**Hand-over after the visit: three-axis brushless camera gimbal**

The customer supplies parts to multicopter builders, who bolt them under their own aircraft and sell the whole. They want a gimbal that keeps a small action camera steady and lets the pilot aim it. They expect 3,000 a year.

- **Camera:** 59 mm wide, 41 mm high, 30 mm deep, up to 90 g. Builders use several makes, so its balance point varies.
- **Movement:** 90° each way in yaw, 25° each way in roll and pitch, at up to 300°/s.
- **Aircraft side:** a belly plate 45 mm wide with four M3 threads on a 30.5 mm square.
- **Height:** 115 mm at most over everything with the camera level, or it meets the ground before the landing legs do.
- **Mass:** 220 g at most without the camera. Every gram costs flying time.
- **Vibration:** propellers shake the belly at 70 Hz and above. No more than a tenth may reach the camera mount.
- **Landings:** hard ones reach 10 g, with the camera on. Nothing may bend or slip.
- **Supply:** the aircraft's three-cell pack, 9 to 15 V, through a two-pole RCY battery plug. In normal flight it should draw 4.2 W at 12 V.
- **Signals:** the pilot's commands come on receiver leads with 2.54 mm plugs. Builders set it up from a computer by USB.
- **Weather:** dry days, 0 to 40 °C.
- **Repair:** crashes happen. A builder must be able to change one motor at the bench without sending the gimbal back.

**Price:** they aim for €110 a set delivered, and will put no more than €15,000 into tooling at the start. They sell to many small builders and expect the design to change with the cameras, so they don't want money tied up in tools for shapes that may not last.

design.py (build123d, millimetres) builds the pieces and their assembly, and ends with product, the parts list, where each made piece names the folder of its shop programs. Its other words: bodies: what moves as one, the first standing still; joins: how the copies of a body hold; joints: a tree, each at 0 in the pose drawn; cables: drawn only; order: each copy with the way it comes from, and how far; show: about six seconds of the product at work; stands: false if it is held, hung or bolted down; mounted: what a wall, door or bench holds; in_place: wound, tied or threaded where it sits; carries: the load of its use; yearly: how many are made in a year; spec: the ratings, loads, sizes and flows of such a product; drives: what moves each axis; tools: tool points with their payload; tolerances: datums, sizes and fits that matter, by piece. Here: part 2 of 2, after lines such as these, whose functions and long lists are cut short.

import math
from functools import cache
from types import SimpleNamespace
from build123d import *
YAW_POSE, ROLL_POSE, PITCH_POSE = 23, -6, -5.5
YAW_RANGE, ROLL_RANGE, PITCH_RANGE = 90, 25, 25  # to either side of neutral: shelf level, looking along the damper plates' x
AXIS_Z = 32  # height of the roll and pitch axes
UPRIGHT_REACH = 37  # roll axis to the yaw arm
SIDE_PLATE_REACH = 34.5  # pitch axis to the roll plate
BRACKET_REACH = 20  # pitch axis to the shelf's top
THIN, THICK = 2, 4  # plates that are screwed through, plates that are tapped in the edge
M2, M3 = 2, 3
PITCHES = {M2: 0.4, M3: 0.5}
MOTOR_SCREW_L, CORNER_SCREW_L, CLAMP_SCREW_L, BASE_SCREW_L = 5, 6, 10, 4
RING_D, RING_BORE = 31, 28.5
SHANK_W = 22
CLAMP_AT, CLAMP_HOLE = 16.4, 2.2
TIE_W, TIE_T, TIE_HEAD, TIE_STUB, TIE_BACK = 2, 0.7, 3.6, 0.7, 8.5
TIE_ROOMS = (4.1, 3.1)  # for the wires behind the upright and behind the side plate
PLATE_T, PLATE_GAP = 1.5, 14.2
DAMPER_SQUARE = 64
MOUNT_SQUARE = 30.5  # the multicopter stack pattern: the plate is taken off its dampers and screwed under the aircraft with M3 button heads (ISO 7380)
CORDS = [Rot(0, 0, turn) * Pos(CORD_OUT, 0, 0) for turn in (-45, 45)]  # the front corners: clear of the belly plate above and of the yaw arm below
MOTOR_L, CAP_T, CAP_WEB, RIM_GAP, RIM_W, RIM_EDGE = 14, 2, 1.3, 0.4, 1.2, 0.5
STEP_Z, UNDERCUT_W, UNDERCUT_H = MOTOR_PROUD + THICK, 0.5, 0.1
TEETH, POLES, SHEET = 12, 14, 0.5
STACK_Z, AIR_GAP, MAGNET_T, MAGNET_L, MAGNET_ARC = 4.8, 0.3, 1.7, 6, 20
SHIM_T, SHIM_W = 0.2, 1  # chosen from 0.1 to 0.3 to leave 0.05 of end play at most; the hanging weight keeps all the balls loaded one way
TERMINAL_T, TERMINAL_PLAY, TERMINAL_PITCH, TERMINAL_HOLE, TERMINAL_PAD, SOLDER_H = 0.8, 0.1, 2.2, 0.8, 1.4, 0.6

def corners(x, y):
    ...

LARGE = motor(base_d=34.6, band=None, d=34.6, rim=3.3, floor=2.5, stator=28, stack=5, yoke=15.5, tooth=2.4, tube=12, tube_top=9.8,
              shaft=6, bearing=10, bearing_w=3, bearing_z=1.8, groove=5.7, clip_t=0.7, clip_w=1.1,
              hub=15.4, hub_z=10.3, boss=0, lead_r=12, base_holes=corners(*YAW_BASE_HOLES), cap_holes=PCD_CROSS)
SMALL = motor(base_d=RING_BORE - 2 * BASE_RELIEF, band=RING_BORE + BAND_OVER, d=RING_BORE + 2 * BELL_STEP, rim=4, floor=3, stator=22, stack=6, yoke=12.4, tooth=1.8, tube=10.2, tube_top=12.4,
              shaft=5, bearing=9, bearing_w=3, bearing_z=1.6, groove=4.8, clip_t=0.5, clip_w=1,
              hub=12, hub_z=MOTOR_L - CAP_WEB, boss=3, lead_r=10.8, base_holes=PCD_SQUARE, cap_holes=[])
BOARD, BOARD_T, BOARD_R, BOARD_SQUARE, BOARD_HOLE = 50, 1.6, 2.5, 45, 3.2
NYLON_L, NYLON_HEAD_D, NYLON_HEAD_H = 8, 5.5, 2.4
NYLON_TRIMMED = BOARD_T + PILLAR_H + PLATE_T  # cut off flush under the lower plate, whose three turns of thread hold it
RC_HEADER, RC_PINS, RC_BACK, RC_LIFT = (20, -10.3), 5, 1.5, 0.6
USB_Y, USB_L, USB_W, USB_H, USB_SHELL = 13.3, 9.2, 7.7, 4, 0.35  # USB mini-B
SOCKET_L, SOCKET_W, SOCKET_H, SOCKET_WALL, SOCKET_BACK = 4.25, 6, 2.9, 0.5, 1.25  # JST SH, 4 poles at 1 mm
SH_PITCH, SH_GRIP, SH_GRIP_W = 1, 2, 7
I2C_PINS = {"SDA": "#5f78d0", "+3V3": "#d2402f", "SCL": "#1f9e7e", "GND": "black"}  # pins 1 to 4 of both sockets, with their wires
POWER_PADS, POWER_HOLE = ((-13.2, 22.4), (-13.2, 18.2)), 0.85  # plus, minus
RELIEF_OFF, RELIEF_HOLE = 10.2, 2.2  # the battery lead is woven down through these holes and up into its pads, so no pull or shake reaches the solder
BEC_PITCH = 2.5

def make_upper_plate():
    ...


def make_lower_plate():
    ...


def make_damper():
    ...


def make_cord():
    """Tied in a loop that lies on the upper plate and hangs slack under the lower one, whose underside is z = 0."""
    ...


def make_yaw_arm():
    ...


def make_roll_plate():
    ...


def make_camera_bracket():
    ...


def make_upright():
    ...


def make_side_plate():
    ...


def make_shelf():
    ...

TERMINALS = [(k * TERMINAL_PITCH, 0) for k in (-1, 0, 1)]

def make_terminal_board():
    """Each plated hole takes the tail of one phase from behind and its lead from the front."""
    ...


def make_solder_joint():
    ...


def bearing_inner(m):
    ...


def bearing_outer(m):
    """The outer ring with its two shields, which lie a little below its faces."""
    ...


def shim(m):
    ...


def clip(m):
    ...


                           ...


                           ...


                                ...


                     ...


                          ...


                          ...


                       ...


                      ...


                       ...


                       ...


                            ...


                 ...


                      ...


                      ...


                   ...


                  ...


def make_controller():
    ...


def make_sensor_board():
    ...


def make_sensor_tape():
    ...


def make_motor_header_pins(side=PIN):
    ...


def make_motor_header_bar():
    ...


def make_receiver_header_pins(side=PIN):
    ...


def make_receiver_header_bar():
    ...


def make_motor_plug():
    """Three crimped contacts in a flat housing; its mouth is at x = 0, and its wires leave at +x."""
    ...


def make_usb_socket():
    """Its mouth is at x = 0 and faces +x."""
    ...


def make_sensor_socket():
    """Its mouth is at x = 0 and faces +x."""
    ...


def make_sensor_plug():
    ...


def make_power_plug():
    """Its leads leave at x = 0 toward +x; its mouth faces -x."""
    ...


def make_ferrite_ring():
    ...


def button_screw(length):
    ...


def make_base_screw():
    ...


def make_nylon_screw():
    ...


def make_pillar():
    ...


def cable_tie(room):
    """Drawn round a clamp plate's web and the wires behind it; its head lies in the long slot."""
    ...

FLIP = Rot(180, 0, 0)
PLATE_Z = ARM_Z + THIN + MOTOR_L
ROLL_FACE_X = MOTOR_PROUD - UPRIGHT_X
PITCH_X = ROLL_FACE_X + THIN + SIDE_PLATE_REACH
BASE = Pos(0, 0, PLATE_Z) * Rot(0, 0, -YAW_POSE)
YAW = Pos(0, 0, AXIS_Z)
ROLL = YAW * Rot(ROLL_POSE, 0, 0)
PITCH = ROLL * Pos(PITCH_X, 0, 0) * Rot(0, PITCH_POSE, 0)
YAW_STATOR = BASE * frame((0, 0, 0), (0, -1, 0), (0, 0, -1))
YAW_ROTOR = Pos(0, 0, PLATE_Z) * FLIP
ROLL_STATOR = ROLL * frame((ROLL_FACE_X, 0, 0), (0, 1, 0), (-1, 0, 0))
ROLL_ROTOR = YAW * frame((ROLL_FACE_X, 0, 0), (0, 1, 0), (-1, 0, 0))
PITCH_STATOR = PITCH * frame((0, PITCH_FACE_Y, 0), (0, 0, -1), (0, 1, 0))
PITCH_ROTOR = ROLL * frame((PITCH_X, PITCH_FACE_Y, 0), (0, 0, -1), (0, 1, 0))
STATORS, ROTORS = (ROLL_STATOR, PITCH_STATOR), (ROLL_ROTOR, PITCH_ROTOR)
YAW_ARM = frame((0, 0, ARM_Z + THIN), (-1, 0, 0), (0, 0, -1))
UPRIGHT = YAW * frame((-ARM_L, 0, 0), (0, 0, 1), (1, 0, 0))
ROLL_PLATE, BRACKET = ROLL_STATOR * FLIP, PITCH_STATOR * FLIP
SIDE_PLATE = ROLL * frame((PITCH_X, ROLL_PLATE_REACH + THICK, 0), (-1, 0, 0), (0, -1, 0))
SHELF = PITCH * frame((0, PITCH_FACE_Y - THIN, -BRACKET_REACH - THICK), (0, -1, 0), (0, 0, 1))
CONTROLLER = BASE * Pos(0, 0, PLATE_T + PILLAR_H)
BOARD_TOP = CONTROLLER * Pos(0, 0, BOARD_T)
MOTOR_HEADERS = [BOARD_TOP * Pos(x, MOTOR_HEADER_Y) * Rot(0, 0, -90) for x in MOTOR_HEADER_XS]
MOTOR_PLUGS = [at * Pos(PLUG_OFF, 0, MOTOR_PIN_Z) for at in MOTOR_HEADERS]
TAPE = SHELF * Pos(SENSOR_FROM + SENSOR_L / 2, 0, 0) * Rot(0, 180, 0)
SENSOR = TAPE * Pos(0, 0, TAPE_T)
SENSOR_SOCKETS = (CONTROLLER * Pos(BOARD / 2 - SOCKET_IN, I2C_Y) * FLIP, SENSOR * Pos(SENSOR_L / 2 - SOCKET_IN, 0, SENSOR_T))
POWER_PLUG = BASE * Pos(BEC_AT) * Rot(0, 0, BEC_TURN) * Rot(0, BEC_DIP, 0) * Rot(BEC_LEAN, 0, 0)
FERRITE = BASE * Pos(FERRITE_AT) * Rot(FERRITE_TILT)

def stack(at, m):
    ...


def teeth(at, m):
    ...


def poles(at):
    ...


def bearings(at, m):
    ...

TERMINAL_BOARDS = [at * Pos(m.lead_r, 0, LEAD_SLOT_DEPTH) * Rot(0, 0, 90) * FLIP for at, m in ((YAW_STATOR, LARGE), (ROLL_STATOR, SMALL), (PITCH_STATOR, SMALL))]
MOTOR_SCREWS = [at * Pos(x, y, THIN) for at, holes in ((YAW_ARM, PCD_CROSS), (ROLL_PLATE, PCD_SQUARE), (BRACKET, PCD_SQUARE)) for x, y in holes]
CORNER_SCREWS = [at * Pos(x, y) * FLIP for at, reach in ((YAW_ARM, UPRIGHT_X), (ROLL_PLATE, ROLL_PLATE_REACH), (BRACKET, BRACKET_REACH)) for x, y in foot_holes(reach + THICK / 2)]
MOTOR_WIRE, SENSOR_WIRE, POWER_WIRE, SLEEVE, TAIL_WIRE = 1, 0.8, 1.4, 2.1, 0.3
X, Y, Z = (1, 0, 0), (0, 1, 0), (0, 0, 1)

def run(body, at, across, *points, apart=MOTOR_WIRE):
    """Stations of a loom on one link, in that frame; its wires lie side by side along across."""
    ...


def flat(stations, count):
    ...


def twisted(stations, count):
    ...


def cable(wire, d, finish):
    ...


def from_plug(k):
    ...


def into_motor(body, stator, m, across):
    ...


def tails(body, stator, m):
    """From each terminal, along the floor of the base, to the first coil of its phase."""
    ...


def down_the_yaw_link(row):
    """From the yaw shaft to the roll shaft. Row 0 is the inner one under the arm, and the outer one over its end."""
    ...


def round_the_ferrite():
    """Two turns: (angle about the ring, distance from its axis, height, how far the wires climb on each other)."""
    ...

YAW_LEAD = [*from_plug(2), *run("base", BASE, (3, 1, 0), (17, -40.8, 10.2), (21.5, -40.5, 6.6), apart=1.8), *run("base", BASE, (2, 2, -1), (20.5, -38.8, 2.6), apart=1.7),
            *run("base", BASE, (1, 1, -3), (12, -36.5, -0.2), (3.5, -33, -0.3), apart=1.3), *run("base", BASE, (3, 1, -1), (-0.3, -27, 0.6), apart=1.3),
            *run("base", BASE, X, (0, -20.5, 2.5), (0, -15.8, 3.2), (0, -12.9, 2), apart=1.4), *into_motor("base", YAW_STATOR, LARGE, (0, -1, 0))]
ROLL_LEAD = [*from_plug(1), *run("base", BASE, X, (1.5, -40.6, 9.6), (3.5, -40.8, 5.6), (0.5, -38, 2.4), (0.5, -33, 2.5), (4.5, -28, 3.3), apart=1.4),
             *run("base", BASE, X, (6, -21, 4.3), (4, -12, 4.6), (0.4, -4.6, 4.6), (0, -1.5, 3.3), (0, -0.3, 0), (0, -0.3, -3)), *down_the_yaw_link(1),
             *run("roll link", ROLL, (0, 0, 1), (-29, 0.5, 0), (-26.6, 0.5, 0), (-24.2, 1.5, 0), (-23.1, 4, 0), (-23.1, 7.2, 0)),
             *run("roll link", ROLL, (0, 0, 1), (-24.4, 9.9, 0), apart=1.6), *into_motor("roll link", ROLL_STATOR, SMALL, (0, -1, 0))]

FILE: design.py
PITCH_LEAD = [*from_plug(0), *run("base", BASE, X, (-14, -44.6, 11.4), (-14, -50.5, 10.3), (-14, -54.6, 6.8), (-14, -55.9, 2.7), (-13.5, -54.3, -1.4), (-12.5, -49.1, -3.6), (-11.5, -43.8, -1.9),
                                  (-10, -39, 0.4), (-8, -32, 1), apart=1.2),
              *run("base", BASE, X, (-6.5, -23, 3), (-4.5, -14, 3.8), (-1, -5.2, 3.6), (0, -2.3, 2.5), (0, -1.3, 0), (0, -1.3, -3)), *down_the_yaw_link(0),
              *run("roll link", ROLL, (0, 0, 1), (-29, -0.5, 0), (-26.6, -0.5, 0), (-23.5, 0.8, 0), (-22, 4.2, -0.4), (-22.3, 10, -2.2), (-24, 17, -3.2), (-26.5, 23, -3.4), (-29.2, 28, -2.9),
                   (-30.2, 32.6, -1.5), (-28.4, 36, -0.7), (-24.3, 36.4, 0), (-19, 35.15, 0), (-15, 35.15, 0), (-10.5, 37, 0), (-6.4, 40.7, 0), (-0.5, 44.4, 0), (5.6, 46, 0),
                   (8, 45, 0), (PITCH_X, 42.6, 0), (PITCH_X, 39, 0)),
              *run("pitch link", PITCH, X, (0, 27, 0), (0, 24.4, 0), (0, 22.2, -1), (0, 21.2, -3.6), apart=1.1),
              *run("pitch link", PITCH, X, (0, 21.3, -7.4), apart=1.7), *run("pitch link", PITCH, X, (0, 22.5, -9.9), apart=2), *into_motor("pitch link", PITCH_STATOR, SMALL, (0, -1, 0))]
SLEEVED = [*run("base", BASE, Y, (11, 3.6, 3.6), (5, 2.2, 4), (1.2, 1.4, 2.8), (0, 1.3, -0.3), (0, 1.3, -3)),
           *run("yaw link", YAW, Y, (1.3, 0, 43), (1.3, 0.2, 38.4), (0, 1.6, 35), (-4.5, 2.9, 34), (-11, 2.9, 34.6), (-16.3, 2.9, 36.7), (-20, 2.9, 39.4), (-24.5, 2.9, 40.6), (-29.5, 2.9, 40.9),
                (-34.2, 2.9, 41.2), (-38.6, 2.7, 39.9), (-40.6, 1.6, 36), (-40.1, 0.3, 32))]
SENSOR_TWIST = [*run("base", BASE, (0, -1, 0), (17, 5.2, 3.5)), *SLEEVED,
                *run("yaw link", YAW, Y, (-39.5, 0.3, 28.3), (-38.7, 1.9, 25.8), (-36.2, 3.3, 25), (-32.6, 3.4, 24.6), (-30.3, 4.4, 20.5), (-27.3, 6.1, 15), (-24.5, 6.7, 10.4)),
                *run("roll link", ROLL, Z, (-23.2, 6.4, 5.8), (-23.6, 10.3, 2.2), (-26, 18, 0.6), (-28.6, 26, 0.4), (-30.5, 32.5, 0.8), (-28.6, 36.9, 1.6), (-24, 37.6, 0.8), (-19, 36.6, 0.5),
                     (-15, 36.6, 1), (-10.5, 37, 3.2), (-7, 37.2, 1.2), (-6.6, 37.2, -4), (-6.2, 37, -9.5), (-4.2, 36, -14.5)),
                *run("pitch link", PITCH, X, (-11, 31.5, -19), (-7, 29.5, -22), (-2.5, 30, -24.6))]
SENSOR_START = [*run("base", SENSOR_SOCKETS[0], (0, -1, 0), (SH_GRIP, 0, SOCKET_H / 2), (SH_GRIP + 1, 0, SOCKET_H / 2), apart=SH_PITCH),
                *run("base", BASE, (1, 1, 0), (30, -3.4, 2.9), apart=SENSOR_WIRE), *round_the_ferrite()]
SENSOR_END = run("pitch link", SENSOR_SOCKETS[1], (0, -1, 0), (SH_GRIP + 4.3, 0, 0.7), (SH_GRIP + 1.5, 0, SOCKET_H / 2), (SH_GRIP, 0, SOCKET_H / 2), apart=SH_PITCH)
POWER_LEAD = [*run("base", POWER_PLUG, (0, -1, 0), (0, 0, 0), (1.5, 0, 0), apart=BEC_PITCH), *run("base", BASE, X, (3.5, -16, 13.8), (-0.5, -3, 13.8), (-2.3, 9, 14.2), apart=POWER_WIRE)]


def woven(pad, aside):
    """One wire of the battery lead: down through its relief hole, under the board and up into its pad."""
    way = [(RELIEF_OFF + aside, -4.4, 8.5), (RELIEF_OFF + aside / 3, -1.3, 7.1), (RELIEF_OFF, 0, 4), (RELIEF_OFF, 0, BOARD_T / 2), (9, 0, -1.7), (RELIEF_OFF / 2, 0, -3.1), (1.2, 0, -1.8), (0, 0, 0)]
    return run("base", CONTROLLER * Pos(pad), X, *way)


CABLES = [
    *[cable(wire, MOTOR_WIRE, "black rubber") for lead in (YAW_LEAD, ROLL_LEAD, PITCH_LEAD) for wire in flat(lead, 3)],
    *[cable(a + b + c, SENSOR_WIRE, f"{colour} plastic")
      for a, b, c, colour in zip(flat(SENSOR_START, 4), twisted(SENSOR_TWIST, 4), flat(SENSOR_END, 4), reversed(I2C_PINS.values()))],
    cable(SLEEVED, SLEEVE, "black rubber"),
    *[cable(wire + woven(pad, aside), POWER_WIRE, colour)
      for wire, pad, aside, colour in zip(flat(POWER_LEAD, 2), POWER_PADS[::-1], (0, POWER_WIRE), ("black rubber", "#e0302a plastic"))],
    *[cable(wire, TAIL_WIRE, "copper") for place in (("base", YAW_STATOR, LARGE), ("roll link", ROLL_STATOR, SMALL), ("pitch link", PITCH_STATOR, SMALL)) for wire in tails(*place)],
]

if __name__ == "__main__":
    damper, cord, pillar, nylon_screw, base_screw = make_damper(), make_cord(), make_pillar(), make_nylon_screw(), make_base_screw()
    motor_screw, corner_screw, clamp_screw = (button_screw(length) for length in (MOTOR_SCREW_L, CORNER_SCREW_L, CLAMP_SCREW_L))
    header_bar, header_pins, motor_plug = make_motor_header_bar(), make_motor_header_pins(), make_motor_plug()
    sensor_socket, sensor_plug = make_sensor_socket(), make_sensor_plug()
    yaw_sheet, yaw_coil, yaw_magnet, yaw_inner, yaw_outer = make_yaw_lamination(), make_yaw_coil(), make_yaw_magnet(), bearing_inner(LARGE), bearing_outer(LARGE)
    small_sheet, small_coil, small_magnet, small_inner, small_outer = make_lamination(), make_coil(), make_magnet(), bearing_inner(SMALL), bearing_outer(SMALL)
    small_base, small_cap, small_ring, small_shaft, small_shim, small_clip = make_motor_base(), make_rotor_cap(), make_flux_ring(), make_shaft(), shim(SMALL), clip(SMALL)
    small_skin, terminal_board, solder_joint = make_slot_insulation(), make_terminal_board(), make_solder_joint()
    assembly = Compound(children=[
        BASE * make_lower_plate(),  # Lower plate-1
        BASE * Pos(0, 0, PLATE_T + PLATE_GAP) * make_upper_plate(),  # Upper plate-1
        *[BASE * Pos(x, y, PLATE_T + PLATE_GAP / 2) * damper for x, y in corners(DAMPER_SQUARE, DAMPER_SQUARE)],  # Damper
        *[BASE * at * cord for at in CORDS],  # Safety cord
        *[BASE * Pos(x, y, PLATE_T) * pillar for x, y in corners(BOARD_SQUARE, BOARD_SQUARE)],  # Pillar
        CONTROLLER * make_controller(),  # Controller-1
        *[BOARD_TOP * Pos(x, y) * nylon_screw for x, y in corners(BOARD_SQUARE, BOARD_SQUARE)],  # Nylon screw
        *[at * header_bar for at in MOTOR_HEADERS],  # Motor header bar
        *[at * header_pins for at in MOTOR_HEADERS],  # Motor header pins
        *[at * motor_plug for at in MOTOR_PLUGS],  # Motor plug
        BOARD_TOP * Pos(RC_HEADER) * make_receiver_header_bar(),  # Receiver header bar-1
        BOARD_TOP * Pos(RC_HEADER) * make_receiver_header_pins(),  # Receiver header pins-1
        BOARD_TOP * Pos(BOARD / 2, USB_Y) * make_usb_socket(),  # USB socket-1
        *[at * sensor_socket for at in SENSOR_SOCKETS],  # Sensor socket
        *[at * sensor_plug for at in SENSOR_SOCKETS],  # Sensor plug
        POWER_PLUG * make_power_plug(),  # Power plug-1
        FERRITE * make_ferrite_ring(),  # Ferrite ring-1
        *[YAW_STATOR * Pos(x, y, -PLATE_T) * FLIP * base_screw for x, y in LARGE.base_holes],  # Base screw
        YAW_STATOR * make_yaw_motor_base(),  # Yaw motor base-1
        *[at * yaw_sheet for at in stack(YAW_STATOR, LARGE)],  # Yaw lamination
        YAW_STATOR * Pos(0, 0, STACK_Z) * make_yaw_slot_insulation(),  # Yaw slot insulation-1
        *[at * yaw_coil for at in teeth(YAW_STATOR, LARGE)],  # Yaw coil
        *[at * yaw_outer for at in bearings(YAW_STATOR, LARGE)],  # Yaw bearing outer ring
        *[at * yaw_inner for at in bearings(YAW_ROTOR, LARGE)],  # Yaw bearing inner ring
        YAW_ROTOR * make_yaw_rotor_cap(),  # Yaw rotor cap-1
        YAW_ROTOR * make_yaw_flux_ring(),  # Yaw flux ring-1
        *[at * yaw_magnet for at in poles(YAW_ROTOR)],  # Yaw magnet
        YAW_ROTOR * make_yaw_shaft(),  # Yaw shaft-1
        YAW_ROTOR * Pos(0, 0, LARGE.bearing_z - SHIM_T) * shim(LARGE),  # Yaw shim-1
        YAW_ROTOR * Pos(0, 0, LARGE.clip_z) * clip(LARGE),  # Yaw circlip-1
        *[at * small_base for at in STATORS],  # Motor base
        *[at * small_sheet for stator in STATORS for at in stack(stator, SMALL)],  # Lamination
        *[at * Pos(0, 0, STACK_Z) * small_skin for at in STATORS],  # Slot insulation
        *[at * small_coil for stator in STATORS for at in teeth(stator, SMALL)],  # Coil
        *[at * small_outer for stator in STATORS for at in bearings(stator, SMALL)],  # Bearing outer ring
        *[at * small_inner for rotor in ROTORS for at in bearings(rotor, SMALL)],  # Bearing inner ring
        *[at * small_cap for at in ROTORS],  # Rotor cap
        *[at * small_ring for at in ROTORS],  # Flux ring
        *[at * small_magnet for rotor in ROTORS for at in poles(rotor)],  # Magnet
        *[at * small_shaft for at in ROTORS],  # Shaft
        *[at * Pos(0, 0, SMALL.bearing_z - SHIM_T) * small_shim for at in ROTORS],  # Shim
        *[at * Pos(0, 0, SMALL.clip_z) * small_clip for at in ROTORS],  # Circlip
        *[at * terminal_board for at in TERMINAL_BOARDS],  # Terminal board
        *[at * Pos(x, y, TERMINAL_T) * solder_joint for at in TERMINAL_BOARDS for x, y in TERMINALS],  # Solder joint
        YAW_ARM * make_yaw_arm(),  # Yaw arm-1
        UPRIGHT * make_upright(),  # Upright-1
        ROLL_PLATE * make_roll_plate(),  # Roll plate-1
        SIDE_PLATE * make_side_plate(),  # Side plate-1
        BRACKET * make_camera_bracket(),  # Camera bracket-1
        SHELF * make_shelf(),  # Shelf-1
        TAPE * make_sensor_tape(),  # Sensor tape-1
        SENSOR * make_sensor_board(),  # Sensor board-1
        *[at * motor_screw for at in MOTOR_SCREWS],  # Motor screw
        *[at * corner_screw for at in CORNER_SCREWS],  # Corner screw
        *[at * Pos(CLAMP_AT, SHANK_W / 2, THICK / 2) * Rot(-90, 0, 0) * clamp_screw for at in (UPRIGHT, SIDE_PLATE)],  # Clamp screw
        UPRIGHT * Pos(UPRIGHT_REACH - TIE_BACK, 0, 0) * cable_tie(TIE_ROOMS[0]),  # Upper cable tie-1
        SIDE_PLATE * Pos(SIDE_PLATE_REACH - TIE_BACK, 0, 0) * cable_tie(TIE_ROOMS[1]),  # Lower cable tie-1
    ])


def copies(name, first, count):
    return [f"{name}-{k}" for k in range(first, first + count)]


def motor_copies(prefix, m, nth, axis):
    """Names of the copies in the nth motor of one size; axis counts all three motors."""
    def named(piece, count=1):
        return copies((prefix + piece).capitalize(), nth * count + 1, count)

    c = SimpleNamespace(base=named("motor base")[0], sheets=named("lamination", m.sheets), skin=named("slot insulation")[0], coils=named("coil", TEETH),
                        outer=named("bearing outer ring", 2), inner=named("bearing inner ring", 2), cap=named("rotor cap")[0], ring=named("flux ring")[0],
                        magnets=named("magnet", POLES), shaft=named("shaft")[0], shim=named("shim")[0], clip=named("circlip")[0],
                        board=f"Terminal board-{axis + 1}", beads=copies("Solder joint", axis * len(TERMINALS) + 1, len(TERMINALS)))
    c.stator = [c.base, *c.sheets, c.skin, *c.coils, *c.outer, c.board, *c.beads]
    c.rotor = [c.cap, c.ring, *c.magnets, c.shaft, *c.inner, c.shim, c.clip]
    c.joins = [*[[sheet, under, "glue"] for under, sheet in zip(c.sheets, c.sheets[1:])], *[[sheet, c.base, "glue"] for sheet in c.sheets],
               [c.skin, c.sheets[0], "glue"], [c.skin, c.sheets[-1], "glue"], *[[wound, c.skin, "glue"] for wound in c.coils],
               [c.board, c.base, "glue"], *[[bead, c.board, "solder"] for bead in c.beads],
               *[[*pair, how] for pair in ((c.outer[0], c.base), (c.outer[1], c.base), (c.shaft, c.cap), (c.ring, c.cap)) for how in ("press", "glue")],
               *[[pole, c.ring, "glue"] for pole in c.magnets], [c.clip, c.shaft, "snap"]]
    return c


def way(at, x, y, z):
    """A direction in that frame, in the product's."""
    return list((at * Pos(x, y, z)).position - at.position)


def put(names, at=Pos(), towards=(0, 0, 1), travel=20):
    return {"put": [names] if isinstance(names, str) else names, "from": way(at, *towards), "travel": travel}


def motor_steps(name, c, at):
    out, back = (0, 0, 1), (0, 0, -1)
    return {"group": name, "steps": [
        {"put": [c.base]},
        put([c.outer[0], c.inner[0]], at, back),  # pushed by the outer ring only
        put([c.outer[1], c.inner[1]], at, out),
        {"group": name + " stator", "steps": [  # stacked on a keyed mandrel, bonded, coated, machine-wound, varnished and tested by itself
            {"put": [c.sheets[0]]},
            *[put(sheet, at, out) for sheet in c.sheets[1:]],
            {"put": [c.skin], "in_place": "poured"},
            *[{"put": [wound], "in_place": "wound"} for wound in c.coils]]},
        put("@" + name + " stator", at, out),
        put(c.board, at, back),
        {"group": name + " rotor", "steps": [{"put": [c.cap]}, put(c.shaft, at, out), put(c.ring, at, back), put(c.magnets, at, back)]},
        put("@" + name + " rotor", at, out),
        put(c.shim, at, back),
        put(c.clip, at, back)]}


YAW_MOTOR, ROLL_MOTOR, PITCH_MOTOR = motor_copies("yaw ", LARGE, 0, 0), motor_copies("", SMALL, 0, 1), motor_copies("", SMALL, 1, 2)
BLACK = "black anodised"
CAMERA_H, CAMERA_KG, LANDING_G = 41, 0.09, 10  # the camera, and the strap that holds it through the shelf's narrow slots, are the user's
CAMERA_ASIDE = 15  # where it balances the pitch motor about the roll axis
CAMERA_CENTRE = list((PITCH * Pos(0, -CAMERA_ASIDE, CAMERA_H / 2 - BRACKET_REACH)).position)


def made(folder, material, finish):
    return {"folder": folder, "material": material, "finish": finish}


def bought(name, material, finish, grams, **more):
    return {"bought": name, "material": material, "finish": finish, "grams": grams, **more}


def button_head(length):
    return bought(f"button head socket screw M2 x {length}, class 10.9", "bolt steel 23MnB4", "blackened steel", round(0.07 + 0.02 * length, 2),
                  threads=[{"male": True, "d": M2, "pitch": PITCHES[M2], "from": [0, 0, 0], "to": [0, 0, -length]}])


product = {
    "name": "Three-axis brushless camera gimbal",
    "yearly": 3000,
    "pieces": {
        "Upper plate": made("upper_plate", "aluminium 5052-H32", BLACK),
        "Lower plate": made("lower_plate", "aluminium 5052-H32", BLACK),
        "Yaw arm": made("yaw_arm", "aluminium 6061-T6", BLACK),
        "Upright": made("upright", "aluminium 6061-T6", BLACK),
        "Roll plate": made("roll_plate", "aluminium 6061-T6", BLACK),
        "Side plate": made("side_plate", "aluminium 6061-T6", BLACK),
        "Camera bracket": made("camera_bracket", "aluminium 6061-T6", BLACK),
        "Shelf": made("shelf", "aluminium 6061-T6", BLACK),
        "Yaw motor base": made("yaw_motor_base", "aluminium 6061-T6", BLACK),
        "Yaw lamination": made("yaw_lamination", "electrical steel M400-50A", "steel"),
        "Yaw rotor cap": made("yaw_rotor_cap", "aluminium 6061-T6", BLACK),
        "Yaw flux ring": made("yaw_flux_ring", "mild steel S235", "blackened steel"),
        "Yaw shaft": made("yaw_shaft", "stainless steel 303", "stainless steel"),
        "Motor base": made("motor_base", "aluminium 6061-T6", BLACK),
        "Lamination": made("lamination", "electrical steel M400-50A", "steel"),
        "Rotor cap": made("rotor_cap", "aluminium 6061-T6", BLACK),
        "Flux ring": made("flux_ring", "mild steel S235", "blackened steel"),
        "Shaft": made("shaft", "stainless steel 303", "stainless steel"),
        "Controller": made("controller", "FR4", "black plastic"),
        "Sensor board": made("sensor_board", "FR4", "blue plastic"),
        "Terminal board": made("terminal_board", "FR4", "black plastic"),
        "Damper": bought("gimbal damper ball for 11 mm eyes, silicone 35 Shore A, 0.9 N/mm", "silicone", "black rubber", 1.8),
        "Safety cord": bought("braided nylon cord 1 mm, 120 mm long, tied in a loop", "PA6", "#eeeae0 plastic", 0.07, flexible=True),
        "Yaw slot insulation": bought("epoxy resin, class F, dip-coated 0.1 thick", "resin", "#5f9a4c plastic", 0.2),
        "Slot insulation": bought("epoxy resin, class F, dip-coated 0.1 thick", "resin", "#5f9a4c plastic", 0.17),
        "Yaw coil": bought("enamelled copper wire 0.2 mm, class F, 100 turns", "copper", "copper", 0.55),
        "Coil": bought("enamelled copper wire 0.15 mm, class F, 100 turns", "copper", "copper", 0.3),
        "Solder joint": bought("solder Sn99Cu1", "tin", "nickel", 0.005),
        "Yaw magnet": bought("neodymium arc magnet N45H, 120 C, 32 mm x 20 deg x 6 x 1.7", "neodymium", "nickel", 0.4),
        "Magnet": bought("neodymium arc magnet N45H, 120 C, 26 mm x 20 deg x 6 x 1.7", "neodymium", "nickel", 0.32),
        "Yaw bearing outer ring": bought("ball bearing MR106ZZ 6 x 10 x 3, clearance MC4", "bearing steel", "steel", 0.5),
        "Yaw bearing inner ring": bought("ball bearing MR106ZZ 6 x 10 x 3, clearance MC4", "bearing steel", "steel", 0.2),
        "Bearing outer ring": bought("ball bearing MR95ZZ 5 x 9 x 3, clearance MC4", "bearing steel", "steel", 0.42),
        "Bearing inner ring": bought("ball bearing MR95ZZ 5 x 9 x 3, clearance MC4", "bearing steel", "steel", 0.16),
        "Yaw shim": bought("shim washer 6 x 8 x 0.2", "brass", "brass", 0.04),
        "Shim": bought("shim washer 5 x 7 x 0.2", "brass", "brass", 0.03),
        "Yaw circlip": bought("snap ring SW 6, 0.7 x 1.1, groove 5.7 x 0.8", "spring steel", "blackened steel", 0.12, flexible=True),
        "Circlip": bought("snap ring SW 5, 0.5 x 1, groove 4.8 x 0.6", "spring steel", "blackened steel", 0.07, flexible=True),
        "Motor screw": button_head(MOTOR_SCREW_L),
        "Corner screw": button_head(CORNER_SCREW_L),
        "Clamp screw": button_head(CLAMP_SCREW_L),
        "Base screw": {"bought": f"ISO7045 M2x{BASE_SCREW_L}", "finish": "blackened steel"},
        "Nylon screw": bought(f"nylon pan head screw M3 x {NYLON_L}, trimmed flush", "PA6", "#d8c8b4 plastic", 0.1,
                              threads=[{"male": True, "d": M3, "pitch": PITCHES[M3], "from": [0, 0, 0], "to": [0, 0, -NYLON_TRIMMED]}]),
        "Pillar": bought("nylon spacer 3.2 x 5 x 4", "PA6", "#d8c8b4 plastic", 0.05),
        "Upper cable tie": bought("cable tie 2 x 100, nylon", "PA6", "#eeeae0 plastic", 0.08, flexible=True),
        "Lower cable tie": bought("cable tie 2 x 100, nylon", "PA6", "#eeeae0 plastic", 0.08, flexible=True),
        "Sensor tape": bought("double-sided foam tape pad 14 x 18 x 1", "foam", "dark grey foam", 0.1),
        "Motor header bar": bought("pin header 1x3, 2.54 mm pitch, angled above the bar, 3 A", "PBT-GF30", "black plastic", 0.06),
        "Motor header pins": bought("pin header 1x3, 2.54 mm pitch, angled above the bar, 3 A", "brass", "nickel", 0.15),
        "Motor plug": bought("crimp plug 1x3, 2.54 mm pitch, 3 A", "PBT-GF30", "black plastic", 0.35),
        "Receiver header bar": bought("receiver pin header, 2 rows of 5 at 2.54 mm, angled, on a raised bar", "PBT-GF30", "black plastic", 0.2),
        "Receiver header pins": bought("receiver pin header, 2 rows of 5 at 2.54 mm, angled, on a raised bar", "brass", "nickel", 0.6),
        "USB socket": bought("USB mini-B socket, surface mount", "brass", "nickel", 0.7, inside="black plastic"),
        "Sensor socket": bought("JST SH socket SM04B-SRSS-TB, 4 poles", "PA6", "#ece8dc plastic", 0.1),
        "Sensor plug": bought("JST SH plug SHR-04V-S-B, 4 poles", "PBT-GF30", "white plastic", 0.05),
        "Power plug": bought("JST RCY battery plug, 2 poles, 3 A", "PA6", "#f02a28 plastic", 0.4),
        "Ferrite ring": bought("ferrite ring core 13 x 7 x 5, coated", "ferrite", "#3f7d4a paint", 2.2),
    },
    "bodies": {
        "base": ["Lower plate-1"],  # with the upper plate, though the dampers let the two move against each other
        "yaw link": [*YAW_MOTOR.rotor, "Yaw arm-1", "Upright-1", *ROLL_MOTOR.rotor, *copies("Motor screw", 1, 4), *copies("Corner screw", 1, 2), "Clamp screw-1", "Upper cable tie-1"],
        "roll link": [*ROLL_MOTOR.stator, "Roll plate-1", "Side plate-1", *PITCH_MOTOR.rotor, *copies("Motor screw", 5, 4), *copies("Corner screw", 3, 2), "Clamp screw-2", "Lower cable tie-1"],
        "pitch link": [*PITCH_MOTOR.stator, "Camera bracket-1", "Shelf-1", *copies("Motor screw", 9, 4), *copies("Corner screw", 5, 2),
                       "Sensor tape-1", "Sensor board-1", "Sensor socket-2", "Sensor plug-2"],
    },
    "joins": [
        *YAW_MOTOR.joins, *ROLL_MOTOR.joins, *PITCH_MOTOR.joins,
        ["Upright-1", ROLL_MOTOR.ring, "clamp"], ["Side plate-1", PITCH_MOTOR.ring, "clamp"],
        *[[damper, eye, "snap"] for damper in copies("Damper", 1, 4) for eye in ("Lower plate-1", "Upper plate-1")],
        *[[cord, "Upper plate-1", "tie"] for cord in copies("Safety cord", 1, 2)],  # slack in the lower plate's holes
        *[[part, "Controller-1", "solder"] for part in (*copies("Motor header pins", 1, 3), "Receiver header pins-1", "USB socket-1", "Sensor socket-1")],
        *[[f"Motor plug-{k}", f"Motor header pins-{k}", "press"] for k in (1, 2, 3)],  # sprung contacts grip the pins and pull off by hand
        *[[f"Sensor plug-{k}", f"Sensor socket-{k}", "press"] for k in (1, 2)],  # a friction lock that pulls out by hand
        *[[f"Motor header bar-{k}", f"Motor header pins-{k}", "press"] for k in (1, 2, 3)], ["Receiver header bar-1", "Receiver header pins-1", "press"],
        ["Sensor socket-2", "Sensor board-1", "solder"], ["Sensor tape-1", "Shelf-1", "glue"], ["Sensor board-1", "Sensor tape-1", "glue"],
        ["Upper cable tie-1", "Upright-1", "tie"], ["Lower cable tie-1", "Side plate-1", "tie"],
    ],
    "joints": [
        {"name": "yaw", "type": "hinge", "on": "base", "moves": "yaw link", "at": [0, 0, PLATE_Z - MOTOR_L / 2], "axis": [0, 0, 1],
         "range": [-YAW_RANGE - YAW_POSE, YAW_RANGE - YAW_POSE]},
        {"name": "roll", "type": "hinge", "on": "yaw link", "moves": "roll link", "at": [ROLL_FACE_X - MOTOR_L / 2, 0, AXIS_Z], "axis": [1, 0, 0],
         "range": [-ROLL_RANGE - ROLL_POSE, ROLL_RANGE - ROLL_POSE]},
        {"name": "pitch", "type": "hinge", "on": "roll link", "moves": "pitch link", "at": list((PITCH_ROTOR * Pos(0, 0, MOTOR_L / 2)).position), "axis": way(ROLL, 0, 1, 0),
         "range": [-PITCH_RANGE - PITCH_POSE, PITCH_RANGE - PITCH_POSE]},
    ],
    "drives": [
        {"joint": "yaw", "by": [YAW_MOTOR.coils[0], YAW_MOTOR.magnets[0]], "rated": 0.06, "peak": 0.09, "speed": 300, "brake": False},
        {"joint": "roll", "by": [ROLL_MOTOR.coils[0], ROLL_MOTOR.magnets[0]], "rated": 0.04, "peak": 0.06, "speed": 300, "brake": False},
        {"joint": "pitch", "by": [PITCH_MOTOR.coils[0], PITCH_MOTOR.magnets[0]], "rated": 0.04, "peak": 0.06, "speed": 300, "brake": False},
    ],
    "cables": CABLES,
    "tools": [{"on": "Shelf-1", "at": CAMERA_CENTRE, "payload_kg": CAMERA_KG}],
    "carries": [{"on": ["Shelf-1"], "newtons": 1}],
    "stands": False,
    "mounted": ["Upper plate-1"],  # against the aircraft's belly plate, which passes between the dampers' flanges

    "order": [
        {"put": ["Lower plate-1"]},
        motor_steps("yaw motor", YAW_MOTOR, YAW_ROTOR),
        put("@yaw motor", towards=(0, 0, -1)),
        put(copies("Base screw", 1, 4)),
        {"group": "yaw arm", "steps": [{"put": ["Upright-1"]}, put("Yaw arm-1"), put(copies("Corner screw", 1, 2))]},
        put("@yaw arm", towards=(0, 0, -1)),
        put(copies("Motor screw", 1, 4), towards=(0, 0, -1)),
        motor_steps("roll motor", ROLL_MOTOR, ROLL_ROTOR),
        put("@roll motor", UPRIGHT, (0, 0, -1)),
        put("Clamp screw-1", UPRIGHT, (0, 1, 0)),
        {"group": "roll arm", "steps": [{"put": ["Side plate-1"]}, put("Roll plate-1", ROLL_PLATE, (0, 0, -1)), put(copies("Corner screw", 3, 2), ROLL_PLATE, (0, 0, -1))]},
        put("@roll arm", ROLL_PLATE),
        put(copies("Motor screw", 5, 4), ROLL_PLATE),
        motor_steps("pitch motor", PITCH_MOTOR, PITCH_ROTOR),
        put("@pitch motor", SIDE_PLATE, (0, 0, -1)),
        put("Clamp screw-2", SIDE_PLATE, (0, 1, 0)),
        {"group": "camera mount", "steps": [
            {"put": ["Shelf-1"]},
            put("Camera bracket-1", BRACKET, (0, 0, -1)),
            put(copies("Corner screw", 5, 2), BRACKET, (0, 0, -1)),
            put("Sensor tape-1", SENSOR),
            {"group": "sensor", "steps": [{"put": ["Sensor board-1"]}, put("Sensor socket-2", SENSOR)]},
            put("@sensor", SENSOR)]},
        put("@camera mount", BRACKET),
        put(copies("Motor screw", 9, 4), BRACKET),
        # the leads are fed down the yaw shaft now, while it is open from above, and soldered to the motors
        *[put(c.beads, at, travel=6) for c, at in zip((YAW_MOTOR, ROLL_MOTOR, PITCH_MOTOR), TERMINAL_BOARDS)],
        put(copies("Pillar", 1, 4)),
        {"group": "controller", "steps": [
            {"put": ["Controller-1"]},
            *[put([f"Motor header bar-{k}", f"Motor header pins-{k}"]) for k in (1, 2, 3)],
            put(["Receiver header bar-1", "Receiver header pins-1"]),
            put("USB socket-1"),
            put("Sensor socket-1", towards=(0, 0, -1)),
            put("Power plug-1", BASE, (0, -1, 0))]},
        put("@controller"),
        put(copies("Nylon screw", 1, 4)),
        put(copies("Motor plug", 1, 3), MOTOR_PLUGS[0], (1, 0, 0)),
        put("Ferrite ring-1", BASE, (1, 0, 0)),
        *[put(f"Sensor plug-{k + 1}", at, (1, 0, 0), 8) for k, at in enumerate(SENSOR_SOCKETS)],
        {"put": ["Upper cable tie-1", "Lower cable tie-1"], "in_place": "tied"},
        put(copies("Damper", 1, 4), travel=25),  # their flanges are folded and pulled through the eyes
        put("Upper plate-1"),
        {"put": copies("Safety cord", 1, 2), "in_place": "tied"},
    ],
    "show": [
        {"move": {"yaw": -YAW_POSE, "roll": -ROLL_POSE, "pitch": -PITCH_POSE}, "seconds": 0.8},
        {"move": {"yaw": -100}, "seconds": 1.2},
        {"move": {"yaw": 55}, "seconds": 1.6},
        {"move": {"yaw": 0, "pitch": 30}, "seconds": 0.9},
        {"move": {"pitch": -19}, "seconds": 0.7},
        {"move": {"pitch": -PITCH_POSE, "roll": 30}, "seconds": 0.6},
        {"move": {"roll": -18}, "seconds": 0.7},
        {"move": {"roll": 0, "pitch": 0}, "seconds": 0.5},
    ],
    "tolerances": {"Flux ring": {"features": [{"at": [SMALL.band / 2, 0, STEP_Z - THICK / 2], "size": "js7"}]},
                   **{name: {"features": [{"at": [-RING_BORE / 2, 0, THICK / 2], "size": "H7"}]} for name in ("Upright", "Side plate")}},
    "spec": {"grams": 180, "volts": 12, "watts": 4.2, "mates": [["Upper plate-1", f"holes {MOUNT_SQUARE}"]],
             "loads": [{"on": "Shelf-1", "newtons": round(LANDING_G * 9.81 * CAMERA_KG), "way": [0, 0, -1], "at": CAMERA_CENTRE}]},
}
